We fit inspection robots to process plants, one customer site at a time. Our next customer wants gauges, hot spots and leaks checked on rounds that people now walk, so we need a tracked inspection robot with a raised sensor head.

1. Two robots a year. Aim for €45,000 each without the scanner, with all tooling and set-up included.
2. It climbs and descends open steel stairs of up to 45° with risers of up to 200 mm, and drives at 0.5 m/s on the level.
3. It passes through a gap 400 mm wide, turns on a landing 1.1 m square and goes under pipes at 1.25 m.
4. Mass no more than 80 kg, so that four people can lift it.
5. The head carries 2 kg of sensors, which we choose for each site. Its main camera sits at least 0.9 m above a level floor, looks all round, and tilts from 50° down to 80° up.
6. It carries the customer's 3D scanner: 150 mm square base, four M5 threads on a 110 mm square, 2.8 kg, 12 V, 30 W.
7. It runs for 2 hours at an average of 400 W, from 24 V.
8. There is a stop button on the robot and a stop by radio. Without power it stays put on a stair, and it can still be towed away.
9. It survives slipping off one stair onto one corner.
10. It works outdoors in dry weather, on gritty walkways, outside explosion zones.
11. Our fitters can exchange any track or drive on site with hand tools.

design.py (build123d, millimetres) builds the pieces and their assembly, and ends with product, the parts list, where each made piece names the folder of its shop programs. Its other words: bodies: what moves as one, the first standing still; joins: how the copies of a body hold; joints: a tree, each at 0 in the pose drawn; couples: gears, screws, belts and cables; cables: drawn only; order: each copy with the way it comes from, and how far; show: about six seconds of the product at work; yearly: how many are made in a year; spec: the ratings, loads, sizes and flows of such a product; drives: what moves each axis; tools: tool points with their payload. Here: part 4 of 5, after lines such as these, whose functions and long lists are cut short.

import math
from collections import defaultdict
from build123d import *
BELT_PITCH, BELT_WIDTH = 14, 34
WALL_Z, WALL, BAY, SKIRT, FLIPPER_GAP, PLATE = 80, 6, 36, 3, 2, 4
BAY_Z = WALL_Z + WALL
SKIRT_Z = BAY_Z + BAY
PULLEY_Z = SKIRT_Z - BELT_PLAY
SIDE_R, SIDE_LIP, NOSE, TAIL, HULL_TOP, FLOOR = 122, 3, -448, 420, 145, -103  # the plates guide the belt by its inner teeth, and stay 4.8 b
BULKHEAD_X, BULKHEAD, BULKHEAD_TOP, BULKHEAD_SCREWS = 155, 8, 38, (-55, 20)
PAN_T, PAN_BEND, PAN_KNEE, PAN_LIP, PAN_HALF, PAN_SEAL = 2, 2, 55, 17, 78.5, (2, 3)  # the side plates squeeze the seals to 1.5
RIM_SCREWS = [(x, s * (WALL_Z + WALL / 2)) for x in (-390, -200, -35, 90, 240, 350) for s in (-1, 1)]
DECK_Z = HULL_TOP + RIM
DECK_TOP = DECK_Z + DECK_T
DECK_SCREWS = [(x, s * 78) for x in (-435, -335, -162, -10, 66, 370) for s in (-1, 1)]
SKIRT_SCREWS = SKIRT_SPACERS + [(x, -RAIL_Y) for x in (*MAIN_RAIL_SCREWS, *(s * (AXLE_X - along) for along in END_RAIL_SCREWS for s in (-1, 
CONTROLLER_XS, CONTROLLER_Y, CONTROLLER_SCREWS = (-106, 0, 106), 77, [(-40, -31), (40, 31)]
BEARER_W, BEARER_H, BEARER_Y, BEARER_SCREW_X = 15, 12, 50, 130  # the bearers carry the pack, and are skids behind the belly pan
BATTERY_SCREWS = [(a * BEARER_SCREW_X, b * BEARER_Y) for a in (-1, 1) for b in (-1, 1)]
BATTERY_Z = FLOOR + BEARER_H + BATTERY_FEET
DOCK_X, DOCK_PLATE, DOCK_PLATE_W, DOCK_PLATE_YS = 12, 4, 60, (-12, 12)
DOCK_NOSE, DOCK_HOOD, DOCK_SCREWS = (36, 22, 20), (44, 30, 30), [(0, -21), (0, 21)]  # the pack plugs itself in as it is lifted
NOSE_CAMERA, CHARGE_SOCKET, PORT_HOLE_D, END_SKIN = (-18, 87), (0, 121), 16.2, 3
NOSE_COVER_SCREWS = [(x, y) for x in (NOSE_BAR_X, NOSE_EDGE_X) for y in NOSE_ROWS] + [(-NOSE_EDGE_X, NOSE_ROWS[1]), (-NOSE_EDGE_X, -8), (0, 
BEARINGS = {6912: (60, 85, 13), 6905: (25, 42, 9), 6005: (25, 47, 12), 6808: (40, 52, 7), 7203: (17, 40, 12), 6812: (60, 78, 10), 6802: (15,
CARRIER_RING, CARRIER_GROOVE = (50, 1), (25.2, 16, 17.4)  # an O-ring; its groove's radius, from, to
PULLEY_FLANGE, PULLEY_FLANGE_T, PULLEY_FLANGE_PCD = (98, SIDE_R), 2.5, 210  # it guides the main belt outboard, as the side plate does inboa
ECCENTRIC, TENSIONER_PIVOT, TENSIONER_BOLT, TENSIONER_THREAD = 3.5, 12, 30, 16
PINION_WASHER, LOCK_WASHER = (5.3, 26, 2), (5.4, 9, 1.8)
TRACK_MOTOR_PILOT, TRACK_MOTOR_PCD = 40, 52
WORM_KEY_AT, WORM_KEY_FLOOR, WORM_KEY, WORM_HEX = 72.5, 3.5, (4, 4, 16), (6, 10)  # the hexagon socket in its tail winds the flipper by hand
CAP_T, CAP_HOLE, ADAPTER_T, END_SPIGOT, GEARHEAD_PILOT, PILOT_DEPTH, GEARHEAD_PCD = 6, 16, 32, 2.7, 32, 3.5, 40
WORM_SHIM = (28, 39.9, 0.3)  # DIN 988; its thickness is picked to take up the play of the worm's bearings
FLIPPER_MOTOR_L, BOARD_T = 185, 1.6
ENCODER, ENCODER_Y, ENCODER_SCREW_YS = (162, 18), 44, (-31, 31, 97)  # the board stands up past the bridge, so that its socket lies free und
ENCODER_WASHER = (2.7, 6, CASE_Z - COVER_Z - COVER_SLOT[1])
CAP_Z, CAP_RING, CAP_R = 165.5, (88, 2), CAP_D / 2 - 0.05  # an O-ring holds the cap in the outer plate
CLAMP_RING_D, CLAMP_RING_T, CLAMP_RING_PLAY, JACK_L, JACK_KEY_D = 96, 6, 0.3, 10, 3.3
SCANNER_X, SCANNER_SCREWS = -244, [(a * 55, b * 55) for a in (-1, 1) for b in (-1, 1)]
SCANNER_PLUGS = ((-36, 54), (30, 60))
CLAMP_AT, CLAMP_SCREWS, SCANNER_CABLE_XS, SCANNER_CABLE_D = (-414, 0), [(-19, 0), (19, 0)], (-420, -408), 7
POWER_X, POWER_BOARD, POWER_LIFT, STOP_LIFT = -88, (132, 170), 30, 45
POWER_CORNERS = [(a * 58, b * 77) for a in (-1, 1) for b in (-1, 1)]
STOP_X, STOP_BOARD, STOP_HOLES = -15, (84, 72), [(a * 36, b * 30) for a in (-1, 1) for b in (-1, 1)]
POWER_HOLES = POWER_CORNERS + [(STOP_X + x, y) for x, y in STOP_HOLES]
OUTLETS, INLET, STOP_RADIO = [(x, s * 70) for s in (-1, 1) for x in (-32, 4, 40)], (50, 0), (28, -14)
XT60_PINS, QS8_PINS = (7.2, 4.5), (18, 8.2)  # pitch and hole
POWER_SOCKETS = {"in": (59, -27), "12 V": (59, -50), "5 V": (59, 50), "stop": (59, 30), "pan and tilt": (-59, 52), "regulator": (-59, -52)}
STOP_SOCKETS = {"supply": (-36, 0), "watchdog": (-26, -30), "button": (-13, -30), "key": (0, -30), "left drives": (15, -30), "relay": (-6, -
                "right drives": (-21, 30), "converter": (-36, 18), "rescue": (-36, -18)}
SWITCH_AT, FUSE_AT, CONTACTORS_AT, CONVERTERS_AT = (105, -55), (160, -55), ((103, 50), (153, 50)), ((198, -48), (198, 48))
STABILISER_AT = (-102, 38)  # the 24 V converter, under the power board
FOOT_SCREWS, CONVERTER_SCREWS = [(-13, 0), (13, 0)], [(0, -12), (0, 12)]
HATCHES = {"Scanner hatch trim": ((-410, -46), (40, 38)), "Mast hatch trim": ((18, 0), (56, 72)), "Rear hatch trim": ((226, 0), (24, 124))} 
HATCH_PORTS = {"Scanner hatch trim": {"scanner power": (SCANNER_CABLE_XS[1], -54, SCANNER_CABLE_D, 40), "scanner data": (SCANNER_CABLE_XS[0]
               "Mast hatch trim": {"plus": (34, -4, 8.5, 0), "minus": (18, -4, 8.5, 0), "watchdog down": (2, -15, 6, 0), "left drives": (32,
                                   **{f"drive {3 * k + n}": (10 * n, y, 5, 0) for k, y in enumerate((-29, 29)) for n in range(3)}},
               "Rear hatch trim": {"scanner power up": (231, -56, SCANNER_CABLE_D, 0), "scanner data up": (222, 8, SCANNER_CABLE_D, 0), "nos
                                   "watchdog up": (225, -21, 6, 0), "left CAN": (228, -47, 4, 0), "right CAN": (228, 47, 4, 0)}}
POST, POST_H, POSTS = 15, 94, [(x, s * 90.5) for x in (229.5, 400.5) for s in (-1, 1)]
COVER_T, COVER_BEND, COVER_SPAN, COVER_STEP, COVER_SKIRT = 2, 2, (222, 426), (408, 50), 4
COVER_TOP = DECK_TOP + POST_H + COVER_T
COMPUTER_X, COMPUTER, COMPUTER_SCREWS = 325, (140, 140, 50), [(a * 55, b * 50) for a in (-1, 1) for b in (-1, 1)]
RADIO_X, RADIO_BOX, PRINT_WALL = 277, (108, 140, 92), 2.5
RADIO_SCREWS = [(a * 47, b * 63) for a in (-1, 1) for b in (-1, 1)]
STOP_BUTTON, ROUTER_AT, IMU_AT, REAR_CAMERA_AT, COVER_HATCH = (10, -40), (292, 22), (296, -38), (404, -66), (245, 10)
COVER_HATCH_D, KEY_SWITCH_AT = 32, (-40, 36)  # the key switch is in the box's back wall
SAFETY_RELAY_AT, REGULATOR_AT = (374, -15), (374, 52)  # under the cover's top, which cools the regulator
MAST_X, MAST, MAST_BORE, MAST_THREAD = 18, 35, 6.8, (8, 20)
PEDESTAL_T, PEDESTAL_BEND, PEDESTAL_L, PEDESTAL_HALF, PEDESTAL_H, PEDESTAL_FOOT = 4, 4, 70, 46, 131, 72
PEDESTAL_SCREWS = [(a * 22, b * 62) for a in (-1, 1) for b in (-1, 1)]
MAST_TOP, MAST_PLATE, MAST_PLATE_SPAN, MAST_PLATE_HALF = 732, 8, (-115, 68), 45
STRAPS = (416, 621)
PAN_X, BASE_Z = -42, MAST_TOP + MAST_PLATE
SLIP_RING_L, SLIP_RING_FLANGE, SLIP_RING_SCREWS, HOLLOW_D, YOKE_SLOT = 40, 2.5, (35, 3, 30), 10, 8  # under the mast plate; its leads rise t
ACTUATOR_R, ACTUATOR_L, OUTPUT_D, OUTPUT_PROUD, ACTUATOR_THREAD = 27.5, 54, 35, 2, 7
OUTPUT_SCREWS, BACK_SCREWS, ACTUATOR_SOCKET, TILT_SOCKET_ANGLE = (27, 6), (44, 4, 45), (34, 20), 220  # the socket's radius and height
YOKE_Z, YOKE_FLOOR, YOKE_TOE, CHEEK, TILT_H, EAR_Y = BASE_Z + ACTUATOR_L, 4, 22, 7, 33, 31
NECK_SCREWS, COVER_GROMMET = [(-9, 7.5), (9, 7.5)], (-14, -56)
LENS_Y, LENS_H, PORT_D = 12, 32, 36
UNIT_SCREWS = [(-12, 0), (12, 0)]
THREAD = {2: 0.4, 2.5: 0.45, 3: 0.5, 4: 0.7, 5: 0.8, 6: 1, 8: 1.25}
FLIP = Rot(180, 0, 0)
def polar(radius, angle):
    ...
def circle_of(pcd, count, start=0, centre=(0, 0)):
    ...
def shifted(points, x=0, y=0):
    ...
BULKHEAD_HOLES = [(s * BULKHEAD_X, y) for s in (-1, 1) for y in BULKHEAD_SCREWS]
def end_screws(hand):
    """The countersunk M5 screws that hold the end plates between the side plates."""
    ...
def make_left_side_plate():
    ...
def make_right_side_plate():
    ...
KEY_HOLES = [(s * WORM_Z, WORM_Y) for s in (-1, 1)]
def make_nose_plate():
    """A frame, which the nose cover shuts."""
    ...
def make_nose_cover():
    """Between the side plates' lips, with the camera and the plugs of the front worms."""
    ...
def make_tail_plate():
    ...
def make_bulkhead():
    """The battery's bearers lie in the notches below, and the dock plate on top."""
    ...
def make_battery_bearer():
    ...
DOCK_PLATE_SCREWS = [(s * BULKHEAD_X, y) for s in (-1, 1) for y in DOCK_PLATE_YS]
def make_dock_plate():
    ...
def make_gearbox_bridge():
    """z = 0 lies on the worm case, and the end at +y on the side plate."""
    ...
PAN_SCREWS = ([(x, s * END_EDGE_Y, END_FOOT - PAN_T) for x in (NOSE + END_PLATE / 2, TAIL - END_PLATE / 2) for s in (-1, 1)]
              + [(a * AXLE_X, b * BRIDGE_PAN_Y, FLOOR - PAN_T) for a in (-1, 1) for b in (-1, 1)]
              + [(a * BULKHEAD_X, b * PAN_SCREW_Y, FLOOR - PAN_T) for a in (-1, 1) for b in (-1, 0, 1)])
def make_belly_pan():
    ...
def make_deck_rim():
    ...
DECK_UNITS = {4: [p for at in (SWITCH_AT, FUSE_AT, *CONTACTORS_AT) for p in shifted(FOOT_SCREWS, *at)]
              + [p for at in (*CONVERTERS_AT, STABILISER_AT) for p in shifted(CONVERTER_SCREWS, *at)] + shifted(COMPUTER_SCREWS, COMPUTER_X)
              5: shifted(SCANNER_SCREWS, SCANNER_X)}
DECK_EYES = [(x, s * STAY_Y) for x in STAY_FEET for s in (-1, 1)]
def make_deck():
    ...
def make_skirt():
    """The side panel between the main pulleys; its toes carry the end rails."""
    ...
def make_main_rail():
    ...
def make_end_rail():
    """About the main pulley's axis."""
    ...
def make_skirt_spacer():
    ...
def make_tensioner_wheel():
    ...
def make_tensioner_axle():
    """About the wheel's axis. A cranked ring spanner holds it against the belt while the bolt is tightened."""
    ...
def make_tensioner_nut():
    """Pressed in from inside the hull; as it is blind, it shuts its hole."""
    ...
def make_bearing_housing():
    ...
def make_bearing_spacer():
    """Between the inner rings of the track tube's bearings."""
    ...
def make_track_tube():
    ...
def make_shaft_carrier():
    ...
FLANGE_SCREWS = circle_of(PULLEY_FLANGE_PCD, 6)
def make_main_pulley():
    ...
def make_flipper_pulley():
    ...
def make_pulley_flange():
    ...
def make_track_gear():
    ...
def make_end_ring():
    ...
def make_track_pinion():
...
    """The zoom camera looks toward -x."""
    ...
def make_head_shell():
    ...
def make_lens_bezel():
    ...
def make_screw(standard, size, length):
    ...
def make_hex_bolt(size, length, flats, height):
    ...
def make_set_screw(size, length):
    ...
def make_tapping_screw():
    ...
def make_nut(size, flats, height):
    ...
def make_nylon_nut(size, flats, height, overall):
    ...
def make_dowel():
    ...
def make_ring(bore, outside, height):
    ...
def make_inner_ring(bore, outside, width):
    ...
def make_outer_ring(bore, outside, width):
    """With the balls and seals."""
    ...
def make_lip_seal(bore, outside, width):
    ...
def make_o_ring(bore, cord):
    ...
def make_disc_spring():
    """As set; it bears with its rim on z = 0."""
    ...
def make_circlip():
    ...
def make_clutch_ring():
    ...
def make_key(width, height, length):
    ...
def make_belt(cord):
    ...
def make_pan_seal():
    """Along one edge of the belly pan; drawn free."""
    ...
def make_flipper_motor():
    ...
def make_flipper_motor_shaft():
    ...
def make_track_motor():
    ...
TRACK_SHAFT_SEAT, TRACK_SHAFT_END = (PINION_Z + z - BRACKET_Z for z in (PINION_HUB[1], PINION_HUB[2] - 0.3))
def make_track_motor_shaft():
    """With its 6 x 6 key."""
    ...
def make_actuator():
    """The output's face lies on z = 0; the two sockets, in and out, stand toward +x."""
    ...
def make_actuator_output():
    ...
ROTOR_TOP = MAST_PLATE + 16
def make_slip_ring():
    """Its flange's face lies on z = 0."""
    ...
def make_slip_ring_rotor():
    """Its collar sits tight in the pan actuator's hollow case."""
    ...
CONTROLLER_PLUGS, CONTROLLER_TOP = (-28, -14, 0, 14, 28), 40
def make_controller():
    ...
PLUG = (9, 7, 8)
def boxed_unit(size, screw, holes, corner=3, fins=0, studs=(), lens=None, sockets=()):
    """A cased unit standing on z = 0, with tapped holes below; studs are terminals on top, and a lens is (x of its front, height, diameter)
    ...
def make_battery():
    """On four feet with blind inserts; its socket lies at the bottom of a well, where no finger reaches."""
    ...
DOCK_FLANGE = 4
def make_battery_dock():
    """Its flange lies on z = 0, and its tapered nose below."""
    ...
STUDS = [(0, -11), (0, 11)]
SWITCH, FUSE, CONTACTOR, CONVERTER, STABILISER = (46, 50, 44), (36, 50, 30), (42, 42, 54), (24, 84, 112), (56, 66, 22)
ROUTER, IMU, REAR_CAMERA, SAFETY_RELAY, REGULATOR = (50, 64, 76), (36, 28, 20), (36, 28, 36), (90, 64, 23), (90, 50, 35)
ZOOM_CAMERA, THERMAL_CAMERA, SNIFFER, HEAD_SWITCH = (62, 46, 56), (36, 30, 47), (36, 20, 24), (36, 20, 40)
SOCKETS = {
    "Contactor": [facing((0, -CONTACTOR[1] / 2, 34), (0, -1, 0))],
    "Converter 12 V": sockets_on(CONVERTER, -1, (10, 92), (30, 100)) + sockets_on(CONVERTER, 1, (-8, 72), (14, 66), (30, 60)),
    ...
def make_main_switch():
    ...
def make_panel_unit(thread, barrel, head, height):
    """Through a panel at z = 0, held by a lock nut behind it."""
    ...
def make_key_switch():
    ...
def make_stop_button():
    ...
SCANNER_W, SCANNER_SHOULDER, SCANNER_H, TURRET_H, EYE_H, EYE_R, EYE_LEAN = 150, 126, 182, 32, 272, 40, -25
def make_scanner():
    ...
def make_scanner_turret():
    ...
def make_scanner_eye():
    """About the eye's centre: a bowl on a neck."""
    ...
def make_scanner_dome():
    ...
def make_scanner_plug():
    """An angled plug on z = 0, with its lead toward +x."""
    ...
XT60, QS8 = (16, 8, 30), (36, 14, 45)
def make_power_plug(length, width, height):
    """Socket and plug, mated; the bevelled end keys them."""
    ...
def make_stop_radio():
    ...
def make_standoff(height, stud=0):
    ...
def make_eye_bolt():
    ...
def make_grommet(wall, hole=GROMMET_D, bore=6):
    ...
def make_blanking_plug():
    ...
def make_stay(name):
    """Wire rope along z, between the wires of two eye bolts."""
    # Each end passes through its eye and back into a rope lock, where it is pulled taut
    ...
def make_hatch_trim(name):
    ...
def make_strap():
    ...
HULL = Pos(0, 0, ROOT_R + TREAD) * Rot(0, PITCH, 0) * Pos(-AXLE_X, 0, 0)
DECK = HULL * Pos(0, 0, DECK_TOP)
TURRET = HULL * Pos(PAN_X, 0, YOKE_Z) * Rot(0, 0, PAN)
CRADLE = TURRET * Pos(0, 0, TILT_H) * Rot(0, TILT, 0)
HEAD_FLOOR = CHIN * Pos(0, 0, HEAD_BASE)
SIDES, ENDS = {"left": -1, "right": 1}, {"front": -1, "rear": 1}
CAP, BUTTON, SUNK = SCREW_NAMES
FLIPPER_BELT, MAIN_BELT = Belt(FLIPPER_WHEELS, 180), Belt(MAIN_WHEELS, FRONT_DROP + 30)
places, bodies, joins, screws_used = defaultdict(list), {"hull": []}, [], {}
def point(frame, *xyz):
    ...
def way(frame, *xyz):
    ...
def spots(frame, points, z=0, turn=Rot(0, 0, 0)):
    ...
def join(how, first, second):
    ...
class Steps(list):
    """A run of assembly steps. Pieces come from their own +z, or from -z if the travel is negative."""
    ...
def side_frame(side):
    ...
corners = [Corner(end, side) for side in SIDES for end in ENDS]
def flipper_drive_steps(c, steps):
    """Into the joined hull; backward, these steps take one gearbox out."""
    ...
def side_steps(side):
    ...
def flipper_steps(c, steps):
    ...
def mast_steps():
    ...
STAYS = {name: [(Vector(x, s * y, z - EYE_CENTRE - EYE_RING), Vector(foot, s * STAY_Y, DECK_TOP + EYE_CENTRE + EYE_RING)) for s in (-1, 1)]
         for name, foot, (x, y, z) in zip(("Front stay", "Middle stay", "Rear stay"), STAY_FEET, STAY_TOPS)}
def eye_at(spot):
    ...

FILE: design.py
def deck_steps():
    steps, up, under = Steps(), way(HULL, 0, 0, 1), HULL * Pos(0, 0, DECK_Z)
    steps.put("Deck", under, 10)
    for name, (centre, _) in HATCHES.items():
        steps.put(name, under * Pos(*centre, 0), 10)
    scanner = DECK * Pos(SCANNER_X, 0, 0)
    plugs = [("Scanner plug", scanner * Plane((-SCANNER_W / 2, y, z), (0, 1, rise), (-1, 0, 0)).location, "hull") for (y, z), rise in zip(SCANNER_PLUGS, (-0.3, -0.4))]
    steps.unit([("Scanner", scanner, "hull"), ("Scanner turret", scanner * Pos(0, 0, SCANNER_H), "hull"), ("Scanner eye", scanner * Pos(0, 0, EYE_H), "hull"),
                ("Scanner dome", scanner * Pos(0, 0, EYE_H) * Rot(0, EYE_LEAN, 0), "hull"), *plugs], up, 10)
    steps.screws(BUTTON, 5, 10, spots(under, DECK_UNITS[5], 0, FLIP))
    for piece, centres in (("Main switch", [SWITCH_AT]), ("Main fuse", [FUSE_AT]), ("Contactor", CONTACTORS_AT), ("Converter 12 V", CONVERTERS_AT[:1]),
                           ("Converter 5 V", CONVERTERS_AT[1:]), ("Converter 24 V", [STABILISER_AT]), ("Computer", [(COMPUTER_X, 0)])):
        steps.put(piece, spots(DECK, centres), 10)
    steps.screws(BUTTON, 4, 10, spots(under, DECK_UNITS[4], 0, FLIP))
    steps.put("Cable clamp", DECK * Pos(*CLAMP_AT, 0), 10)
    steps.put("Tapping screw", spots(under, shifted(CLAMP_SCREWS, *CLAMP_AT), 0, FLIP), 15)
    steps.put("Cover post", [DECK * Pos(x, y, 0) * Rot(0, 0, 0 if y > 0 else 180) for x, y in POSTS], 10)
    steps.put("Standoff", spots(DECK, shifted(POWER_HOLES, POWER_X)), 10)
    steps.screws(SUNK, 3, 10, spots(under, POSTS + shifted(POWER_HOLES, POWER_X), 0, FLIP))

    power = DECK * Pos(POWER_X, 0, POWER_LIFT)
    board = steps.put("Power board", power, 10)
    join("solder", steps.put("Drive plug", spots(power, OUTLETS, BOARD_T), 10) + steps.put("Supply plug", power * Pos(*INLET, BOARD_T) * Rot(0, 0, 90), 10), board)
    steps.screws(BUTTON, 3, 6, spots(power, POWER_CORNERS, BOARD_T))
    steps.put("Stacking standoff", spots(power, shifted(STOP_HOLES, STOP_X), BOARD_T), 10)
    stop = power * Pos(STOP_X, 0, BOARD_T + STOP_LIFT)
    board = steps.put("Stop board", stop, 10)
    join("solder", steps.put("Stop radio", stop * Pos(*STOP_RADIO, BOARD_T), 10), board)
    steps.screws(BUTTON, 3, 6, spots(stop, STOP_HOLES, BOARD_T))

    steps.put("Eye bolt", spots(DECK, DECK_EYES), 12)
    steps.put("Nut M4", spots(under, DECK_EYES, 0, FLIP), 8)
    steps.group("mast", mast_steps(), up, 150)
    steps.screws(CAP, 5, 16, spots(DECK, shifted(PEDESTAL_SCREWS, MAST_X), PEDESTAL_T))
    steps.put("Nut M5", spots(under, shifted(PEDESTAL_SCREWS, MAST_X), 0, FLIP), 12)
    return steps


def cover_steps():
    steps, top = Steps(), HULL * Pos(0, 0, COVER_TOP)
    steps.put("Computer cover", DECK, 10)
    steps.put("Cover grommet", top * Pos(*COVER_HATCH, 0), 8)
    for piece, at in (("Router", ROUTER_AT), ("Inertial unit", IMU_AT), ("Rear camera", REAR_CAMERA_AT)):
        steps.put(piece, top * Pos(*at, 0), 10)
    steps.screws(BUTTON, 3, 6, spots(top, COVER_UNITS, -COVER_T, FLIP))
    for piece, at in (("Safety relay", SAFETY_RELAY_AT), ("Shunt regulator", REGULATOR_AT)):
        steps.put(piece, top * Pos(*at, -COVER_T) * FLIP, 10)
    steps.screws(BUTTON, 3, 6, spots(top, COVER_HUNG))
    box, button, key = Steps(), top * Pos(RADIO_X + STOP_BUTTON[0], STOP_BUTTON[1], RADIO_BOX[2]), top * Pos(RADIO_X, 0, 0) * KEY_SWITCH
    box.put("Radio box", top * Pos(RADIO_X, 0, 0), 10)
    box.put("Stop button", button, 45)
    box.put("Lock nut M22", button * Pos(0, 0, -PRINT_WALL) * FLIP, 95)
    box.put("Key switch", key, 32)
    box.put("Lock nut M16", key * Pos(0, 0, -PRINT_WALL) * FLIP, 28)
    steps.group("radio box", box, way(HULL, 0, 0, 1), 85)
    steps.put("Tapping screw", spots(top, shifted(RADIO_SCREWS, RADIO_X), -COVER_T, FLIP), 15)
    return steps

def robot_steps():
    steps, up, right = Steps(), way(HULL, 0, 0, 1), way(HULL, 0, 1, 0)
    steps.group("left side", side_steps("left"), up, 10)
    bay, dock = Steps(), HULL * Pos(DOCK_X, 0, BULKHEAD_TOP + DOCK_PLATE)
    bay.put("Dock plate", HULL * Pos(0, 0, BULKHEAD_TOP), 10)
    bay.put("Bulkhead", [HULL * Plane((x - BULKHEAD / 2, 0, 0), (0, 1, 0), (1, 0, 0)).location for x in (-BULKHEAD_X, BULKHEAD_X)], 10, come=way(HULL, 0, 0, -1))
    bay.screws(BUTTON, 4, 12, spots(HULL, DOCK_PLATE_SCREWS, BULKHEAD_TOP + DOCK_PLATE))
    bay.put("Battery dock", dock, 25)
    bay.screws(BUTTON, 4, 8, spots(dock, DOCK_SCREWS, DOCK_FLANGE))
    steps.group("battery bay", bay, right, 170)
    steps.screws(SUNK, 5, 16, spots(side_frame(-1), BULKHEAD_HOLES, BAY_Z))
    steps.group("right side", side_steps("right"), right, 170)
    steps.screws(SUNK, 5, 16, spots(side_frame(1), BULKHEAD_HOLES, BAY_Z))
    for c in corners:
        flipper_drive_steps(c, steps)
    for name, x, inward, port, unit in (("Nose plate", NOSE, 1, NOSE_CAMERA, "Nose camera"), ("Tail plate", TAIL, -1, CHARGE_SOCKET, "Charging socket")):
        wall, plate = Steps(), HULL * Plane((x, 0, 0), (0, inward, 0), (inward, 0, 0)).location
        wall.put(name, plate, 10)
        skin = plate * Pos(0, 0, -END_SKIN if x == NOSE else 0)
        if x == NOSE:
            wall.put("Nose cover", skin, -10)
            wall.screws(BUTTON, 4, 10, spots(skin, NOSE_COVER_SCREWS, 0, FLIP))
        wall.put(unit, skin * Pos(*port, 0) * FLIP, 28)
        wall.put("Lock nut M16", skin * Pos(*port, END_SKIN), 24)
        wall.put("Blanking plug", spots(skin, KEY_HOLES, 0, FLIP), 8)
        steps.group(name.lower(), wall, way(plate, 0, 0, -1), 60)
    for s in SIDES.values():
        steps.screws(SUNK, 5, 16, spots(side_frame(s), end_screws(-s), BAY_Z))
    for side, s in SIDES.items():
        belt = side_frame(-1) * Pos(0, 0, -s * (BAY_Z + PULLEY_Z) / 2 - BELT_WIDTH / 2)
        main_tracks[side] = steps.put("Main track", belt, 80, come=way(side_frame(s), 0, 0, 1))[0]
        steps.put("Skirt", side_frame(s) * Pos(0, 0, SKIRT_Z), 45)
        steps.screws(SUNK, 3, 12, spots(side_frame(s), SKIRT_SCREWS, SKIRT_Z + SKIRT))
    for c in corners:
        steps.put("Pulley flange", c.tube * Pos(0, 0, PULLEY_Z), 50, c.wheel)
        steps.screws(SUNK, 3, 10, spots(c.tube, FLANGE_SCREWS, PULLEY_Z + PULLEY_FLANGE_T), c.wheel)
        flipper_steps(c, steps)
    steps.put("Deck rim", HULL * Pos(0, 0, HULL_TOP), 20)
    steps.screws(SUNK, 3, 12, spots(HULL, RIM_SCREWS, DECK_Z))
    steps.group("deck", deck_steps(), up, 30)
    steps.screws(BUTTON, 4, 8, spots(DECK, DECK_SCREWS), spare=200)
    steps.group("computer cover", cover_steps(), up, 100)
    for s in (-1, 1):
        steps.screws(BUTTON, 4, 8, [DECK * place for place in COVER_SIDE_SCREWS if place.position.Y * s > 0])
    for name, pair in STAYS.items():
        for top, foot in pair:
            place = HULL * Plane(top, Vector(0, 1, 0).cross(foot - top), foot - top).location
            join("tie", steps.put(name, place, 10, in_place="threaded"), [eye_at(top), eye_at(foot)])
    pack, belly, down = Steps(), Steps(), way(HULL, 0, 0, -1)
    pack.put("Battery", HULL * Pos(0, 0, BATTERY_Z), 10)
    pack.put("Battery bearer", spots(HULL, [(0, -BEARER_Y), (0, BEARER_Y)], FLOOR), -10)
    pack.screws(SUNK, 5, 20, spots(HULL, BATTERY_SCREWS, FLOOR, FLIP))
    steps.group("battery", pack, down, 180)
    steps.screws(SUNK, 4, 20, spots(HULL, [(a * BULKHEAD_X, b * BEARER_Y) for a in (-1, 1) for b in (-1, 1)], FLOOR, FLIP))
    pan = belly.put("Belly pan", HULL, -10)
    for s in (-1, 1):
        join("glue", belly.put("Pan seal", HULL * Pos(0, s * (PAN_HALF + PAN_SEAL[0] / 2), 0), 10, come=way(HULL, 0, s, 0)), pan)
    steps.group("belly pan", belly, down, 100)
    steps.screws(BUTTON, 4, 10, [HULL * Pos(*p) * FLIP for p in PAN_SCREWS])
    return steps


actuators, main_tracks, tensioners = {}, {}, {}
order = robot_steps()


def copies(piece, shape):
    return [place * shape for place in places[piece]]


def screw_copies(name):
    return copies(name, make_screw(*screws_used[name]))


if __name__ == "__main__":
    assembly = Compound(children=[
        *copies("Left side plate", make_left_side_plate()),  # Left side plate
        *copies("Right side plate", make_right_side_plate()),  # Right side plate
        *copies("Nose plate", make_nose_plate()),  # Nose plate
        *copies("Tail plate", make_tail_plate()),  # Tail plate
        *copies("Deck rim", make_deck_rim()),  # Deck rim
        *copies("Deck", make_deck()),  # Deck
        *copies("Skirt", make_skirt()),  # Skirt
        *copies("Inner plate", make_inner_plate()),  # Inner plate
        *copies("Outer plate", make_outer_plate()),  # Outer plate
        *copies("Main pulley", make_main_pulley()),  # Main pulley
        *copies("Flipper pulley", make_flipper_pulley()),  # Flipper pulley
        *copies("Tip axle", make_tip_axle()),  # Tip axle
        *copies("Tilt yoke", make_tilt_yoke()),  # Tilt yoke
        *copies("Lens bezel", make_lens_bezel()),  # Lens bezel
        *copies("Bulkhead", make_bulkhead()),  # Bulkhead
        *copies("Gearbox bridge", make_gearbox_bridge()),  # Gearbox bridge
        *copies("Skirt spacer", make_skirt_spacer()),  # Skirt spacer
        *copies("Bearing housing", make_bearing_housing()),  # Bearing housing
        *copies("End ring", make_end_ring()),  # End ring
        *copies("Motor bracket", make_motor_bracket()),  # Motor bracket
        *copies("Worm case", make_worm_case()),  # Worm case
        *copies("Case cover", make_case_cover()),  # Case cover
        *copies("Worm cap", make_worm_cap()),  # Worm cap
        *copies("Motor adapter", make_motor_adapter()),  # Motor adapter
        *copies("Flipper spacer", make_flipper_spacer()),  # Flipper spacer
        *copies("Hub cap", make_hub_cap()),  # Hub cap
        *copies("Mast foot", make_mast_foot()),  # Mast foot
        *copies("Mast plate", make_mast_plate()),  # Mast plate
        *copies("Stay bar", make_stay_bar()),  # Stay bar
        *copies("Spindle", make_spindle()),  # Spindle
        *copies("Track tube", make_track_tube()),  # Track tube
        *copies("Flipper hub", make_flipper_hub()),  # Flipper hub
        *copies("Hub washer", make_hub_washer()),  # Hub washer
        *copies("Belly pan", make_belly_pan()),  # Belly pan
        *copies("Computer cover", make_computer_cover()),  # Computer cover
        *copies("Pedestal leg", make_pedestal_leg()),  # Pedestal leg
        *copies("Tilt bracket", make_tilt_bracket()),  # Tilt bracket
        *copies("Main rail", make_main_rail()),  # Main rail
        *copies("Flipper rail", make_flipper_rail()),  # Flipper rail
        *copies("Tip idler", make_tip_idler()),  # Tip idler
        *copies("Track gear", make_track_gear()),  # Track gear
        *copies("Track pinion", make_track_pinion()),  # Track pinion
        *copies("Coupling", make_coupling()),  # Coupling
        *copies("Flipper shaft", make_flipper_shaft()),  # Flipper shaft
        *copies("Worm", make_worm()),  # Worm
        *copies("Radio box", make_radio_box()),  # Radio box
        *copies("Plug cover", make_plug_cover()),  # Plug cover
        *copies("Power board", make_power_board()),  # Power board
        *copies("Stop board", make_stop_board()),  # Stop board
        *copies("Encoder board", make_encoder_board()),  # Encoder board
        *copies("Worm wheel", make_worm_wheel()),  # Worm wheel
        *copies("Mast", make_mast()),  # Mast
        *copies("Cover post", make_cover_post()),  # Cover post
        *copies("Head base", make_head_base()),  # Head base
        *copies("Head shell", make_head_shell()),  # Head shell
        *copies("Cable clamp", make_cable_clamp()),  # Cable clamp
        *copies("Pulley flange", make_pulley_flange()),  # Pulley flange
        *copies("Root ring", make_root_ring()),  # Root ring
        *copies("Bearing spacer", make_bearing_spacer()),  # Bearing spacer
        *copies("Wheel hub", make_wheel_hub()),  # Wheel hub
        *copies("Clutch cone", make_clutch_cone()),  # Clutch cone
        *copies("Tensioner wheel", make_tensioner_wheel()),  # Tensioner wheel
        *copies("Tensioner axle", make_tensioner_axle()),  # Tensioner axle
        *copies("Tensioner nut", make_tensioner_nut()),  # Tensioner nut
        *copies("Battery bearer", make_battery_bearer()),  # Battery bearer
        *copies("Dock plate", make_dock_plate()),  # Dock plate
        *copies("End rail", make_end_rail()),  # End rail
        *copies("Clamp ring", make_clamp_ring()),  # Clamp ring
        *copies("Shaft carrier", make_shaft_carrier()),  # Shaft carrier
        *copies("Nose cover", make_nose_cover()),  # Nose cover
        *copies("Main track", make_belt(MAIN_BELT)),  # Main track
        *copies("Flipper track", make_belt(FLIPPER_BELT)),  # Flipper track
        *copies("Flipper motor", make_flipper_motor()),  # Flipper motor
        *copies("Flipper motor shaft", make_flipper_motor_shaft()),  # Flipper motor shaft
        *copies("Track motor", make_track_motor()),  # Track motor
        *copies("Track motor shaft", make_track_motor_shaft()),  # Track motor shaft
        *copies("Actuator", make_actuator()),  # Actuator
        *copies("Actuator output", make_actuator_output()),  # Actuator output
        *copies("Bearing 6912 inner ring", make_inner_ring(*BEARINGS[6912])),  # Bearing 6912 inner ring
        *copies("Bearing 6912 outer ring", make_outer_ring(*BEARINGS[6912])),  # Bearing 6912 outer ring
        *copies("Bearing 6905 inner ring", make_inner_ring(*BEARINGS[6905])),  # Bearing 6905 inner ring
        *copies("Bearing 6905 outer ring", make_outer_ring(*BEARINGS[6905])),  # Bearing 6905 outer ring
        *copies("Bearing 6808 inner ring", make_inner_ring(*BEARINGS[6808])),  # Bearing 6808 inner ring
        *copies("Bearing 6808 outer ring", make_outer_ring(*BEARINGS[6808])),  # Bearing 6808 outer ring
        *copies("Bearing 7203 inner ring", make_inner_ring(*BEARINGS[7203])),  # Bearing 7203 inner ring
        *copies("Bearing 7203 outer ring", make_outer_ring(*BEARINGS[7203])),  # Bearing 7203 outer ring
        *copies("Bearing 6812 inner ring", make_inner_ring(*BEARINGS[6812])),  # Bearing 6812 inner ring
        *copies("Bearing 6812 outer ring", make_outer_ring(*BEARINGS[6812])),  # Bearing 6812 outer ring
        *copies("Bearing 6802 inner ring", make_inner_ring(*BEARINGS[6802])),  # Bearing 6802 inner ring
        *copies("Bearing 6802 outer ring", make_outer_ring(*BEARINGS[6802])),  # Bearing 6802 outer ring
        *copies("Bearing 6005 inner ring", make_inner_ring(*BEARINGS[6005])),  # Bearing 6005 inner ring
        *copies("Bearing 6005 outer ring", make_outer_ring(*BEARINGS[6005])),  # Bearing 6005 outer ring
        *copies("Bearing 10008 inner ring", make_inner_ring(*BEARINGS[10008])),  # Bearing 10008 inner ring
        *copies("Bearing 10008 outer ring", make_outer_ring(*BEARINGS[10008])),  # Bearing 10008 outer ring
        *copies("Tube seal", make_lip_seal(65, 85, 8)),  # Tube seal
        *copies("Shaft seal", make_lip_seal(30, 47, 7)),  # Shaft seal
        *copies("Circlip", make_circlip()),  # Circlip
        *copies("Worm key", make_key(*WORM_KEY)),  # Worm key
        *copies("Dowel", make_dowel()),  # Dowel
        *copies("Worm shim", make_ring(*WORM_SHIM)),  # Worm shim
        *copies("Pinion washer", make_ring(*PINION_WASHER)),  # Pinion washer
        *copies("Lock washer", make_ring(*LOCK_WASHER)),  # Lock washer
        *copies("Disc spring", make_disc_spring()),  # Disc spring
        *copies("Clutch ring", make_clutch_ring()),  # Clutch ring
        *copies("Tensioner bolt", make_hex_bolt(8, TENSIONER_BOLT, 13, 5.3)),  # Tensioner bolt
        *copies("Jack screw", make_set_screw(4, JACK_L)),  # Jack screw
        *copies("Carrier ring", make_o_ring(*CARRIER_RING)),  # Carrier ring
        *copies("Encoder washer", make_ring(*ENCODER_WASHER)),  # Encoder washer
        *copies("Cap ring", make_o_ring(*CAP_RING)),  # Cap ring
        *copies("Pan seal", make_pan_seal()),  # Pan seal
        *copies("Blanking plug", make_blanking_plug()),  # Blanking plug
        *copies("Slip ring", make_slip_ring()),  # Slip ring
        *copies("Slip ring rotor", make_slip_ring_rotor()),  # Slip ring rotor
        *copies("Motor controller", make_controller()),  # Motor controller
        *copies("Battery", make_battery()),  # Battery
        *copies("Battery dock", make_battery_dock()),  # Battery dock
        *copies("Safety relay", boxed_unit(SAFETY_RELAY, 3, HUNG_SCREWS, sockets=SOCKETS["Safety relay"])),  # Safety relay
        *copies("Shunt regulator", boxed_unit(REGULATOR, 3, HUNG_SCREWS, fins=7, sockets=SOCKETS["Shunt regulator"])),  # Shunt regulator
        *copies("Key switch", make_key_switch()),  # Key switch
        *copies("Main switch", make_main_switch()),  # Main switch
        *copies("Main fuse", boxed_unit(FUSE, 4, FOOT_SCREWS, studs=STUDS)),  # Main fuse
        *copies("Contactor", boxed_unit(CONTACTOR, 4, FOOT_SCREWS, 16, studs=STUDS, sockets=SOCKETS["Contactor"])),  # Contactor
        *copies("Converter 12 V", boxed_unit(CONVERTER, 4, CONVERTER_SCREWS, 2, fins=7, sockets=SOCKETS["Converter 12 V"])),  # Converter 12 V
        *copies("Converter 5 V", boxed_unit(CONVERTER, 4, CONVERTER_SCREWS, 2, fins=7, sockets=SOCKETS["Converter 5 V"])),  # Converter 5 V
        *copies("Converter 24 V", boxed_unit(STABILISER, 4, CONVERTER_SCREWS, 2, fins=7, sockets=SOCKETS["Converter 24 V"])),  # Converter 24 V
        *copies("Computer", boxed_unit(COMPUTER, 4, COMPUTER_SCREWS, 5, fins=13, sockets=SOCKETS["Computer"])),  # Computer
        *copies("Router", boxed_unit(ROUTER, 3, UNIT_SCREWS, sockets=SOCKETS["Router"])),  # Router
        *copies("Inertial unit", boxed_unit(IMU, 3, UNIT_SCREWS, sockets=SOCKETS["Inertial unit"])),  # Inertial unit
        *copies("Rear camera", boxed_unit(REAR_CAMERA, 3, UNIT_SCREWS, 6, lens=(25, 22, 16), sockets=SOCKETS["Rear camera"])),  # Rear camera
        *copies("Nose camera", make_panel_unit(16, 22, 24, 4)),  # Nose camera
        *copies("Charging socket", make_panel_unit(16, 22, 22, 8)),  # Charging socket
        *copies("Stop button", make_stop_button()),  # Stop button
        *copies("Lock nut M16", make_nut(16, 19, 3)),  # Lock nut M16
        *copies("Lock nut M22", make_nut(22, 27, 5)),  # Lock nut M22
        *copies("Stop radio", make_stop_radio()),  # Stop radio
        *copies("Drive plug", make_power_plug(*XT60)),  # Drive plug
        *copies("Supply plug", make_power_plug(*QS8)),  # Supply plug
        *copies("Standoff", make_standoff(POWER_LIFT)),  # Standoff
        *copies("Stacking standoff", make_standoff(STOP_LIFT, 6)),  # Stacking standoff
        *copies("Scanner", make_scanner()),  # Scanner
        *copies("Scanner turret", make_scanner_turret()),  # Scanner turret
        *copies("Scanner eye", make_scanner_eye()),  # Scanner eye
        *copies("Scanner dome", make_scanner_dome()),  # Scanner dome
        *copies("Scanner plug", make_scanner_plug()),  # Scanner plug
        *copies("Zoom camera", boxed_unit(ZOOM_CAMERA, 3, UNIT_SCREWS, lens=(-40, LENS_H, 28), sockets=SOCKETS["Zoom camera"])),  # Zoom camera
        *copies("Thermal camera", boxed_unit(THERMAL_CAMERA, 3, UNIT_SCREWS, lens=(23, LENS_H, 24), sockets=SOCKETS["Thermal camera"])),  # Thermal camera
        *copies("Gas and sound sensor", boxed_unit(SNIFFER, 3, UNIT_SCREWS, sockets=SOCKETS["Gas and sound sensor"])),  # Gas and sound sensor
        *copies("Head switch", boxed_unit(HEAD_SWITCH, 3, UNIT_SCREWS, sockets=SOCKETS["Head switch"])),  # Head switch
        *copies("Glass window", turned([(0, 0), (15.4, 0), (15.4, 2), (0, 2)])),  # Glass window
        *copies("Germanium window", turned([(0, 0), (15.4, 0), (15.4, 2), (0, 2)])),  # Germanium window
        *copies("Eye bolt", make_eye_bolt()),  # Eye bolt
        *copies("Cable strap", make_strap()),  # Cable strap
        *copies("Grommet", make_grommet(PRINT_WALL)),  # Grommet
        *copies("Cover grommet", make_grommet(COVER_T, COVER_HATCH_D, 28)),  # Cover grommet
        *copies("Scanner hatch trim", make_hatch_trim("Scanner hatch trim")),  # Scanner hatch trim
        *copies("Mast hatch trim", make_hatch_trim("Mast hatch trim")),  # Mast hatch trim
        *copies("Rear hatch trim", make_hatch_trim("Rear hatch trim")),  # Rear hatch trim
        *copies("Front stay", make_stay("Front stay")),  # Front stay
        *copies("Middle stay", make_stay("Middle stay")),  # Middle stay
        *copies("Rear stay", make_stay("Rear stay")),  # Rear stay
        *copies("Tapping screw", make_tapping_screw()),  # Tapping screw
        *copies("Nut M4", make_nylon_nut(4, 7, 3.2, 5)),  # Nut M4
        *copies("Nut M5", make_nylon_nut(5, 8, 4.7, 6.2)),  # Nut M5
        *copies("Encoder magnet", turned([(0, 0), (3, 0, 0.2), (3, 3, 0.2), (0, 3)])),  # Encoder magnet
        *screw_copies("Sunk screw M3x8"),  # Sunk screw M3x8
        *screw_copies("Sunk screw M3x10"),  # Sunk screw M3x10
        *screw_copies("Sunk screw M3x12"),  # Sunk screw M3x12
        *screw_copies("Sunk screw M3x14"),  # Sunk screw M3x14
        *screw_copies("Sunk screw M3x16"),  # Sunk screw M3x16
        *screw_copies("Sunk screw M4x10"),  # Sunk screw M4x10
        *screw_copies("Sunk screw M4x12"),  # Sunk screw M4x12
        *screw_copies("Sunk screw M4x14"),  # Sunk screw M4x14
        *screw_copies("Sunk screw M4x20"),  # Sunk screw M4x20
        *screw_copies("Sunk screw M5x16"),  # Sunk screw M5x16
        *screw_copies("Sunk screw M5x20"),  # Sunk screw M5x20
        *screw_copies("Sunk screw M6x16"),  # Sunk screw M6x16
        *screw_copies("Sunk screw M8x25"),  # Sunk screw M8x25
        *screw_copies("Cap screw M3x8"),  # Cap screw M3x8
        *screw_copies("Cap screw M4x20"),  # Cap screw M4x20
        *screw_copies("Cap screw M4x40"),  # Cap screw M4x40
        *screw_copies("Cap screw M5x12"),  # Cap screw M5x12
        *screw_copies("Cap screw M5x16"),  # Cap screw M5x16
        *screw_copies("Cap screw M8x25"),  # Cap screw M8x25
        *screw_copies("Button screw M2.5x6"),  # Button screw M2.5x6
        *screw_copies("Button screw M2.5x8"),  # Button screw M2.5x8
        *screw_copies("Button screw M3x6"),  # Button screw M3x6
        *screw_copies("Button screw M3x8"),  # Button screw M3x8
        *screw_copies("Button screw M3x12"),  # Button screw M3x12
        *screw_copies("Button screw M4x8"),  # Button screw M4x8
        *screw_copies("Button screw M4x10"),  # Button screw M4x10
        *screw_copies("Button screw M4x12"),  # Button screw M4x12
        *screw_copies("Button screw M5x8"),  # Button screw M5x8
        *screw_copies("Button screw M5x10"),  # Button screw M5x10
        *screw_copies("Button screw M5x12"),  # Button screw M5x12
        *screw_copies("Button screw M6x12"),  # Button screw M6x12
        *screw_copies("Button screw M6x16"),  # Button screw M6x16
    ])


# ======== Cables

def lead(d, finish, *stations):
    """Stations are (x, y, z) on the hull, or (body, frame, (x, y, z)); a unit vector after one sets the cable's direction there."""
    stops = []
    for item in stations:
        if isinstance(item, Vector):
            stops[-1][2] = Vector(way(stops[-1][3], *item))
        else:
            body, frame, at = item if isinstance(item[0], str) else ("hull", HULL, item)
            stops.append([body, Vector(point(frame, *at)), None, frame])
    through = []
    for k, (body, at, heading, _) in enumerate(stops):
        legs = [(b[1] - a[1]).normalized() for a, b in zip(stops, stops[1:])][max(k - 1, 0):k + 1]
        heading = (heading or sum(legs, Vector())).normalized()
        through.append([body, [round(v, 2) for v in at], [round(v, 4) for v in heading]])
    return {"d": d, "finish": finish, "through": through}


UP, DOWN, AFT, FORE, RIGHT, LEFT = Vector(0, 0, 1), Vector(0, 0, -1), Vector(1, 0, 0), Vector(-1, 0, 0), Vector(0, 1, 0), Vector(0, -1, 0)
BLACK, RED, GREY, WHITE, YELLOW, GREEN, BLUE = (f"{colour} plastic" for colour in ("black", "#a02020", "#9a9ca4", "#d8d8d0", "#d8b830", "#2a7a4a", "#384070"))
cables = []


def plug(piece, socket, copy=0, body="hull"):
    return body, places[piece][copy] * SOCKETS[piece][socket], (0, 0, PLUG[2])


def on(piece, *xyz, copy=0, body="hull"):
    return body, places[piece][copy], xyz


def stud(piece, size, at, copy=0):
    return on(piece, *at, size[2] + 8, copy=copy)


def board_socket(name):
    return on("Power board", *POWER_SOCKETS[name], BOARD_T) if name in POWER_SOCKETS else on("Stop board", *STOP_SOCKETS[name], BOARD_T)


def controller(x, side):
    return x, side * (WALL_Z - 12), CONTROLLER_Y + CONTROLLER_TOP


def hatch(name, sign):
    """A station in a hatch, with its direction: up for 1, down for -1."""
    x, y, _, lean = next(ports[name] for ports in HATCH_PORTS.values() if name in ports)
    return (x, y, DECK_TOP), Vector(0, *polar(sign, 90 - lean))


def dock(x):
    return on("Battery dock", x, 0, DOCK_HOOD[2])


OUT, IN = UP, DOWN
SWITCH_STUDS, LOFT, CONTROLLER_X = shifted(STUDS, 14), 133, CONTROLLER_XS[2]
MOTOR_PLUG, SUPPLY_PLUG, STOP_PLUG, CAN_PLUG, ENCODER_PLUG = CONTROLLER_PLUGS

# Rails
#   Battery, 24 V 160 A, of which the robot draws 129 at its peak: pack - dock - 150 A fuse - 200 A isolator switch, in 16 mm2
#   Drive, 24 V 83 A, 114 A peak: switch - two 150 A contactors in series - 150 A plug - power board - six 30 A fuses to six controllers (25 A, 50 A peak),
#     a 5 A fuse to the pan and tilt actuators (2 A peak each), and a 20 A fuse to the shunt regulator, which burns what braking feeds back above 30.5 V
#   Logic, 24 V 15 A: switch - power board - 15 A fuse - the 12 V and 5 V converters, and through a 7.5 A fuse the stop board and its converter
#   Stop, 24 V 4 A, steady from 19 to 30 V of the pack: 24 V converter - stop board - safety relay, stop radio, the contactors' coils and the six brakes (0.3 A each), 2.5 A in all
#   12 V 16 A: computer, router, scanner and, by its own lead through the slip ring, the head.   5 V 20 A: the computer's USB ports, for the driving cameras and the inertial unit
# Each flipper motor (10 A, 13 A peak), with its brake and encoder, has one hybrid cable to the controller beside it, and so has each track motor (20 A, 29 A peak)
#   to a middle controller. Each encoder board has a lead to its flipper's controller.
# Two CAN chains join the controllers to the computer. The third shares a cable with the actuators' supply; they have their own drivers, brakes and encoders.
#   Scanner, head and computer meet at the router.
# Stop: each of the safety relay's two channels runs through one contact of the stop button and one of the stop radio, and the computer's watchdog lies in its supply.
#   Two of its outputs each feed one safe-torque-off line to all controllers and one contactor; the third feeds the brakes. So a stop closes the brakes whatever the drive rail does.
#   The fourth charges the drive rail from the pack through 2.2 ohm and a 3 A blade fuse, and feeds the idle drives meanwhile. A wire of its own senses the rail,
#   and the contactors close 0.3 s after it has passed 83% of the pack; with that fuse or wire open they stay off.
#   The key is fed through both contactors' mirror contacts, so it works only while the drives are cut off. Turned to reset it starts the relay; held at release it feeds
#   the brakes through a diode of its own, so that the robot can be towed and its flippers wound by hand. With a dead pack, 24 V goes into the stop board's rescue socket. There is no fan.
# Supply pairs (2 x 4 mm2 to each controller, 2 x 2.5 mm2 on the logic rail), the 25 mm2 braids between fuse, switch and contactors, the motors' hybrid cables
#   and the slip ring's leads are flat, and d is their thickness
cables += [
    lead(8.5, RED, dock(14), UP, *hatch("plus", 1), (40, -6, 205), (84, -22, 256), (142, -40, 246), stud("Main fuse", FUSE, STUDS[1]), DOWN),
    lead(5, RED, stud("Main fuse", FUSE, STUDS[0]), UP, (160, -66, 212), UP, (139.5, -66, 232.5), FORE, (119, -66, 212), DOWN, stud("Main switch", SWITCH, SWITCH_STUDS[0]), DOWN),
    lead(5, RED, stud("Main switch", SWITCH, SWITCH_STUDS[1]), UP, (111, -2, 240), stud("Contactor", CONTACTOR, STUDS[0]), DOWN),
    lead(5, RED, stud("Contactor", CONTACTOR, STUDS[1]), UP, (128, 61, 241), AFT, stud("Contactor", CONTACTOR, STUDS[1], 1), DOWN),
    lead(8.5, RED, stud("Contactor", CONTACTOR, STUDS[0], 1), UP, (112, 24, 262), (53, 12, 268), FORE, (-2, 9, 267), FORE, on("Supply plug", QS8_PINS[0] / 2, 0, QS8[2]), DOWN),
    lead(8.5, BLACK, dock(0), UP, *hatch("minus", 1), (20, -4, 231), UP, (-9, -6.5, 260), FORE, on("Supply plug", -QS8_PINS[0] / 2, 0, QS8[2]), DOWN),
    lead(5, BLACK, on("Charging socket", 0, 0, -22), DOWN, (350, 0, 131), FORE, (300, 0, 131), FORE, (70, 10, 116), FORE, (20, 10, 110), dock(-14), DOWN),
    lead(5, RED, stud("Main switch", SWITCH, SWITCH_STUDS[1]), UP, (98, -34, 228), (50, -20, 222), FORE, (-6, -20, 212), board_socket("in"), DOWN),
    lead(4, BLACK, plug("Converter 24 V", 0), OUT, (-161, 48, 186), UP, (-161, 36, 236), UP, (-150, 24, 256), board_socket("converter"), DOWN),
    lead(4, RED, board_socket("stop"), UP, (-36, 22, 246), (-66, 14, 276), (-120, 2, 270), FORE, (-139, 0, 251), DOWN, board_socket("supply"), DOWN),
    lead(5, RED, board_socket("regulator"), UP, (-140, -52, 236), (-100, -48, 258), (-50, -36, 268), (0, -20, 272), AFT, (70, -10, 232), (130, 0, 212), (180, 0, 214), AFT, (214, 0, 214), AFT,
         (270, 30, 220), plug("Shunt regulator", 0), IN),
]
for s, name in ((-1, "12 V"), (1, "5 V")):
    cables.append(lead(5, "#3a2448 plastic", board_socket(name), UP, (-22, s * 56, 210), (20, s * 68, 222), (75, s * 86, 204), (130, s * 84, 232), (154, s * 54, 246),
                       plug(f"Converter {name}", 0), IN))

for k, (x, y) in enumerate(OUTLETS):
    s, n = math.copysign(1, y), k % 3
    feed = (-CONTROLLER_X - SUPPLY_PLUG, SUPPLY_PLUG, CONTROLLER_X + SUPPLY_PLUG)[n]
    reach = [[(-24, s * 33, 128), FORE, (-68, s * 48, 138)], [(-2, s * 48, 135), Vector(-0.5, s, 0)], [(44, s * 38, 128), AFT, (74, s * 48, 138)]][n]
    cables.append(lead(5, (YELLOW, BLACK, YELLOW)[n], on("Drive plug", 0, 0, XT60[2], copy=k), UP, (POWER_X + x + 20, s * 60, 258 - 9 * n), (-32 + 5 * n, s * 32, 232 + 4 * n),
                       (10 * n, s * 29, 205), DOWN, *hatch(f"drive {k}", -1), *reach, controller(feed, s), DOWN))

for n, c in enumerate(corners):
    e, s = c.end, c.side
    cables += [lead(6, BLACK, on("Flipper motor", -28, 0, -170, copy=n), FORE, (e * 59, s * 28.5, 117), UP, (e * 68.5, s * 48, 139), controller(e * (CONTROLLER_X + MOTOR_PLUG), s), DOWN),
               lead(2.5, GREY, on("Encoder board", ENCODER[0] / 2, 0, BOARD_T + 1.5, copy=n), AFT, (e * 316, s * 9, 139), Vector(-e, 0, 0), (e * 250, s * 32, 136), (e * 156, s * 58, LOFT),
                    controller(e * (CONTROLLER_X + ENCODER_PLUG), s), DOWN)]
for n, e in enumerate((1, -1)):
    cables.append(lead(7, BLACK, on("Track motor", -37, 0, -106, copy=n), FORE, (e * 180, e * 64, 62), (e * 162, e * 56, 98), (e * 120, e * 42, 110), (e * 82, e * 43, 123),
                       (e * 47, e * 58, 139), Vector(-2 * e, e, 0), controller(-e * MOTOR_PLUG, e), DOWN))

for side, s in SIDES.items():
    can, stop = (CONTROLLER_X + CAN_PLUG, CAN_PLUG, -CONTROLLER_X - CAN_PLUG), [x + STOP_PLUG for x in CONTROLLER_XS[::-1]]
    cables += [lead(4, BLUE, plug("Computer", 0 if s < 0 else 7), OUT, *hatch(f"{side} CAN", -1), (206, s * 50, LOFT), FORE, (140, s * 62, LOFT + 3), controller(can[0], s), DOWN),
               lead(4.5, GREY, board_socket(f"{side} drives"), UP, (STOP_SOCKETS[f"{side} drives"][0] - 80, s * 33, 258), AFT, (0, s * 36, 250), (32, s * 30, 210), DOWN,
                    *hatch(f"{side} drives", -1), (54, s * 40, 136), AFT, (88, s * 58, 137), controller(stop[0], s), DOWN)]
    for d, colour, xs, y in ((4, BLUE, can, 63), (4.5, GREY, stop, 57)):
        cables += [lead(d, colour, controller(a, s), UP, (a - 20, s * y, 139), FORE, (b + 20, s * y, 139), FORE, controller(b, s), DOWN) for a, b in zip(xs, xs[1:])]

CLAMPED = DECK_TOP + SCANNER_CABLE_D / 2
cables += [
    lead(SCANNER_CABLE_D, GREY, on("Scanner plug", 36, 0, 14), AFT, (-338, 58, 175), (-374, 84, 162), FORE, (SCANNER_CABLE_XS[1], 50, 160), LEFT,
         (SCANNER_CABLE_XS[1], 15, CLAMPED), LEFT, (SCANNER_CABLE_XS[1], -15, CLAMPED), LEFT, (SCANNER_CABLE_XS[1], -37, CLAMPED + 4), LEFT, *hatch("scanner power", -1),
         (-392, -66, 128), (-350, -54, 122), (-280, -24, 122), AFT, (120, -20, 122), AFT, (202, -48, 124), *hatch("scanner power up", 1), (239, -56, 205), UP, plug("Converter 12 V", 2), IN),
    lead(SCANNER_CABLE_D, GREY, on("Scanner plug", 36, 0, 14, copy=1), AFT, (-349, 92, 186), (-394, 99, 170), (SCANNER_CABLE_XS[0], 58, 162), LEFT,
         (SCANNER_CABLE_XS[0], 15, CLAMPED), LEFT, (SCANNER_CABLE_XS[0], -15, CLAMPED), LEFT, (SCANNER_CABLE_XS[0], -37, CLAMPED + 4), LEFT, *hatch("scanner data", -1),
         (-405, -73, 124), (-356, -65, 130), (-270, -12, 132), AFT, (-30, 14, 130), AFT, (194, 8, 126), AFT, *hatch("scanner data up", 1), (237, 6, 250), UP, (237, 7, 264), UP, plug("Router", 2), IN),
    lead(3.5, BLACK, on("Nose camera", 0, 0, -22), DOWN, (-407, -16, 100), UP, (-386, 4, 124), (-330, 20, 122), AFT, (205, 21, 124), AFT, *hatch("nose camera", 1), plug("Computer", 5), IN),
    lead(4, RED, plug("Converter 12 V", 3), OUT, (233, -34, 205), DOWN, plug("Computer", 9), IN),
    lead(4, RED, plug("Converter 5 V", 1), OUT, (233, 52, 205), DOWN, plug("Computer", 8), IN),
    lead(3, RED, plug("Converter 12 V", 4), OUT, (236, -10, 228), (246, 1, 250), UP, plug("Router", 0), IN),
    lead(4, YELLOW, plug("Computer", 4), OUT, (232, 12, 194), UP, (242, 17, 248), UP, plug("Router", 1), IN),
    lead(3, BLACK, plug("Inertial unit", 0), OUT, (254, -22, 272), (250, 4, 258), (250, 8, 240), DOWN, (234, -4, 196), DOWN, plug("Computer", 3), IN),
    lead(3, WHITE, plug("Rear camera", 0), OUT, (420, -100, 268), (436, -84, 240), DOWN, (425, -60, 190), plug("Computer", 10), IN),
    lead(4.5, "#803020 plastic", on("Stop button", 0, 0, -40), DOWN, (270, -40, 285), FORE, (200, -42, 304), (130, -52, 290), (60, -58, 262), (-20, -54, 276), (-88, -38, 270),
         board_socket("button"), DOWN),
    lead(3.5, WHITE, on("Key switch", 0, 0, -28), DOWN, (268, -32, 279), FORE, (200, -36, 298), (130, -56, 282), (60, -62, 254), (-20, -58, 268), (-80, -38, 262), board_socket("key"), DOWN),
    lead(7, GREY, board_socket("relay"), UP, (-102, -4, 266), (-72, 12, 284), (-34, 17, 277), (10, 17, 270), AFT, (70, 14, 250), (140, 0, 236), (180, 0, 232), AFT, (214, 0, 232), AFT,
         (270, -6, 236), plug("Safety relay", 0), IN),
    lead(6, WHITE, board_socket("watchdog"), UP, (-108, -42, 280), (-30, -54, 296), (18, -64, 292), (35, -90, 241), (-26, -100, 174), (-100, -92, 167), (-146, -86, 169),
         (-162, -72, 184), (-161.5, -52, 206), (-161.5, -24, 204), (-158, -6, 183), (-128, -12, 168), AFT, (-19, -15, 175), AFT, *hatch("watchdog down", -1), (24, -15, 132), AFT,
         (203, -21, 132), AFT, *hatch("watchdog up", 1), plug("Computer", 2), IN),
]
for k, name in enumerate(("coil 1", "coil 2")):
    cables.append(lead(3.5, GREEN, board_socket(name), UP, (-60, 24, 256 + 8 * k), (0, 18, 226 + 8 * k), (66, 2 - 8 * k, 192), (CONTACTORS_AT[k][0] - 12, 4 - 6 * k, 188),
                       plug("Contactor", 0, k), IN))

# Up the mast, under both straps (the Ethernet under the upper one only) and into the slip ring: the actuators' supply with their CAN pair, the head's Ethernet and the head's 12 V.
# Beyond it one lead feeds both actuators. The head's lead meets the tilt axis end on, so that it only twists there.
BEHIND, SPLICE = MAST_X + MAST / 2 + 3.5, (56, 0, 350)
in_head, on_turret = lambda *at: ("head", HEAD_FLOOR, at), lambda *at: ("turret", TURRET, at)
PAN_SOCKET = ACTUATOR_SOCKET[1] - ACTUATOR_L


def to_slip_ring(y):
    """From the upper strap round the mast's right side."""
    return [(BEHIND, y, STRAPS[1] - 12), UP, (BEHIND, y, STRAPS[1] + 12), UP, (42, 18 + y / 3, 664 - y), (16, 29, 666 - y), (-16, 22, 644 - y), (PAN_X + y, 0, 668), UP,
            on("Slip ring", y, 0, -SLIP_RING_L), UP]


def from_slip_ring(y):
    """Up the pan actuator's bore and out along the yoke's slot."""
    return [on_turret(0, y, ROTOR_TOP - MAST_PLATE - ACTUATOR_L), UP, on_turret(3, y, -7), UP, on_turret(-6.5, y, 2.5), FORE, on_turret(-ACTUATOR_R, y, 2.5), FORE]


cables += [
    lead(3.5, RED, board_socket("pan and tilt"), UP, (-140, 50, 250), (-70, 52, 300), (30, 44, 306), (62, 16, 322), SPLICE, Vector(-0.4, 0, 1)),
    lead(3.5, BLUE, plug("Computer", 6), OUT, (226, 30, 200), UP, (217, 22, 240), UP, (217, 14, 264), UP, (196, 8, 284), (110, 2, 298), SPLICE, Vector(-0.4, 0, 1)),
    lead(5.5, BLACK, SPLICE, Vector(-0.4, 0, 1), (BEHIND, 0, STRAPS[0] - 12), UP, *to_slip_ring(0)),
    lead(5.5, BLACK, plug("Router", 3), OUT, (222, -12, 310), (190, -44, 346), (138, -50, 429), (96, -28, 536), *to_slip_ring(-6)),
    lead(3.5, RED, plug("Converter 12 V", 1), OUT, (146, -14, 276), (90, 4, 322), (BEHIND, 5.5, STRAPS[0] - 12), UP, *to_slip_ring(5.5)),
    lead(3, BLACK, *from_slip_ring(-1.7), on_turret(-45, 14, 10), RIGHT, on_turret(-34, 26, 13), AFT, on("Actuator", 31, 0, ACTUATOR_SOCKET[1] - 5, copy=1, body="turret"), UP),
    lead(4, BLACK, on_turret(-3, -ACTUATOR_SOCKET[0], PAN_SOCKET), LEFT, on_turret(*COVER_GROMMET, PLUG_COVER_TOP - 3), UP, on_turret(*COVER_GROMMET, PLUG_COVER_TOP + 4), UP,
         on_turret(-25, -43, 7), on_turret(-32, -22, 12), on("Actuator", 31, 0, ACTUATOR_SOCKET[1] + 5, copy=1, body="turret"), DOWN),
    lead(3, BLACK, *from_slip_ring(1.7), on_turret(-40, 16, 2.5), RIGHT, on_turret(-26, 40, 12), on_turret(0, 62, TILT_H), RIGHT, ("head", CRADLE, (0, 70, 0)), RIGHT,
         ("head", CRADLE, (22, 84, 24)), ("head", HEAD_FLOOR * GLAND, (0, 0, 10)), IN, ("head", HEAD_FLOOR * GLAND, (0, 0, -8)), IN, plug("Head switch", 3, body="head"), IN),
    *[lead(2.5, GREY, plug(piece, 0, body="head"), OUT, *[in_head(*at) for at in between], plug("Head switch", k, body="head"), IN)
      for k, (piece, between) in enumerate((("Gas and sound sensor", [(2, -14, 12)]), ("Thermal camera", [(14, -8, 23)]), ("Zoom camera", [])))],
]


# ======== Product

def made(piece, material, finish):
    return piece, {"folder": piece.lower().replace(" ", "_"), "material": material, "finish": finish}


def bought(piece, name, grams, finish, material="aluminium", **more):
    return piece, {"bought": name, "grams": grams, "finish": finish, "material": material, **more}


def tapped(size, points, start, end, male=False, pitch=None):
    return [{"male": male, "d": size, "pitch": pitch or THREAD[size], "from": [x, y, start], "to": [x, y, end]} for x, y in points]


ALU, HARD_ALU, SHEET_ALU, ACETAL = "aluminium 6061-T6", "aluminium 7075-T6", "aluminium 5052-H32", "acetal (POM)"
DARK, ANODISED, BRIGHT, HEAD_GREY, ON_AXIS = "#161616 paint", "#161616 anodised", "aluminium", "#5c5f66", [(0, 0)]
FLIPPER_MOTOR = "brushless gear motor 24 V 200 W 3500 rpm, 20:1 planetary, with spring brake and 500-line encoder"
TRACK_MOTOR = "flat brushless gear motor 24 V 400 W 3500 rpm, 40:1 planetary, 20 mm keyed shaft, with spring brake and 500-line encoder"
ACTUATOR = "hollow-shaft joint actuator size 11, 24 V 35 W, 100:1 strain wave, 5 Nm, 11 Nm peak, with driver, brake and absolute encoder, CANopen"
SCANNER_UNIT = "3D laser scanner 12 V 30 W with steered eye and angled plugs"
SLIP_RING = "capsule slip ring 22 mm with drive collar, 100 Mbit Ethernet and 12 ways of 2 A"
BEARING_NAMES = {6912: ("ball bearing 6912-2RS C3 60x85x13", 190), 6905: ("ball bearing 6905-2RS C3 25x42x9", 42), 6005: ("ball bearing 6005-2RS C3 25x47x12", 78),
                 6808: ("ball bearing 6808-2RS C3 40x52x7", 33), 7203: ("angular contact ball bearing 7203-2RS 17x40x12", 65), 6812: ("ball bearing 6812-2RS C3 60x78x10", 104),
                 6802: ("BEARING 6802", 7), 10008: ("thin-section ball bearing 100x116x8, sealed", 125)}

pieces = dict([
    *[made(piece, ALU, ANODISED) for piece in ("Left side plate", "Right side plate", "Nose plate", "Tail plate", "Deck rim", "Deck", "Inner plate", "Outer plate",
                                               "Tip axle", "Tip idler", "Tilt yoke", "Lens bezel", "Pulley flange", "Root ring", "Tensioner wheel", "Clamp ring", "Nose cover")],
    *[made(piece, HARD_ALU, ANODISED) for piece in ("Main pulley", "Flipper pulley")],
    made("Tilt bracket", SHEET_ALU, ANODISED),
    *[made(piece, ALU, BRIGHT) for piece in ("Bulkhead", "Gearbox bridge", "Skirt spacer", "Bearing housing", "End ring", "Motor bracket", "Worm case", "Case cover", "Worm cap",
                                             "Motor adapter", "Flipper spacer", "Hub cap", "Mast foot", "Mast plate", "Stay bar", "Spindle", "Bearing spacer",
                                             "Battery bearer", "Dock plate")],
    *[made(piece, HARD_ALU, BRIGHT) for piece in ("Track tube", "Flipper hub", "Hub washer", "Wheel hub", "Clutch cone", "Shaft carrier", "Tensioner axle")],
    *[made(piece, SHEET_ALU, DARK) for piece in ("Belly pan", "Computer cover", "Pedestal leg")],
    *[made(piece, ACETAL, BLACK) for piece in ("Main rail", "End rail", "Flipper rail")],
    made("Skirt", "phenolic laminate", "#161616 plastic"),
    *[made(piece, "alloy steel 42CrMo4", "blackened steel") for piece in ("Track gear", "Track pinion", "Coupling")],
    made("Flipper shaft", "alloy steel 42CrMo4", "steel"), made("Tensioner nut", "stainless steel 303", "stainless steel"),
    *[made(piece, "PA12", BLACK) for piece in ("Radio box", "Plug cover")],
    *[made(piece, "FR4", GREEN) for piece in ("Power board", "Stop board", "Encoder board")],
    made("Mast", "aluminium 6063-T6", BRIGHT), made("Cover post", ALU, "#4a4c50 anodised"),
    made("Head base", ALU, f"{HEAD_GREY} anodised"), made("Head shell", "PA12", f"{HEAD_GREY} plastic"), made("Cable clamp", "PA12", GREY),

    # The nylon facing slides on the acetal rails with a friction of 0.28, so 45 degree stairs take 51 Nm a side
    bought("Main track", "double-sided timing belt HTD 2184-D14M, 34 wide, nylon-faced inner teeth, antistatic", 853, "black rubber", "rubber CR"),
    bought("Flipper track", "double-sided timing belt HTD 1400-D14M, 34 wide, nylon-faced inner teeth, antistatic", 550, "black rubber", "rubber CR"),
    # A gear maker's matched set, with its ends and bore finished to suit: 350 MPa on the flanks at 180 Nm, against 425 allowed (DIN 3996)
    bought("Worm", "worm m2.5, one start, 28 pitch diameter, case-hardened and ground", 440, "steel", "case-hardening steel 16MnCr5"),
    bought("Worm wheel", "throated worm wheel rim m2.5, 45 teeth, CuSn12Ni, matched to its worm", 690, "bronze", "phosphor bronze"),
    bought("Flipper motor", FLIPPER_MOTOR, 1640, "dark grey paint", threads=tapped(4, circle_of(GEARHEAD_PCD, 4, 45), 0, -13)),
    bought("Flipper motor shaft", FLIPPER_MOTOR, 21, "steel", "steel"),
    bought("Track motor", TRACK_MOTOR, 2200, "dark grey paint", threads=tapped(5, circle_of(TRACK_MOTOR_PCD, 4, 45), 0, -13)),
    bought("Track motor shaft", TRACK_MOTOR, 100, "steel", "steel", threads=tapped(5, ON_AXIS, TRACK_SHAFT_END, TRACK_SHAFT_END - 13)),
    bought("Actuator", ACTUATOR, 380, DARK, threads=tapped(3, circle_of(*BACK_SCREWS), ACTUATOR_L, ACTUATOR_L - ACTUATOR_THREAD)),
    bought("Actuator output", ACTUATOR, 65, "steel", "steel", threads=tapped(3, circle_of(*OUTPUT_SCREWS), 0, ACTUATOR_THREAD)),
    *[bought(f"Bearing {number} {ring} ring", name, round(grams * share), "steel", "bearing steel 100Cr6")
      for number, (name, grams) in BEARING_NAMES.items() for ring, share in (("inner", 0.35), ("outer", 0.65))],
    bought("Tube seal", "radial shaft seal 65x85x8 NBR", 28, "black rubber", "rubber NBR"),
    bought("Shaft seal", "radial shaft seal 30x47x7 NBR", 11, "black rubber", "rubber NBR"),
    bought("Circlip", "circlip DIN 471 25x1.2", 2, "blackened steel", "spring steel", flexible=True),
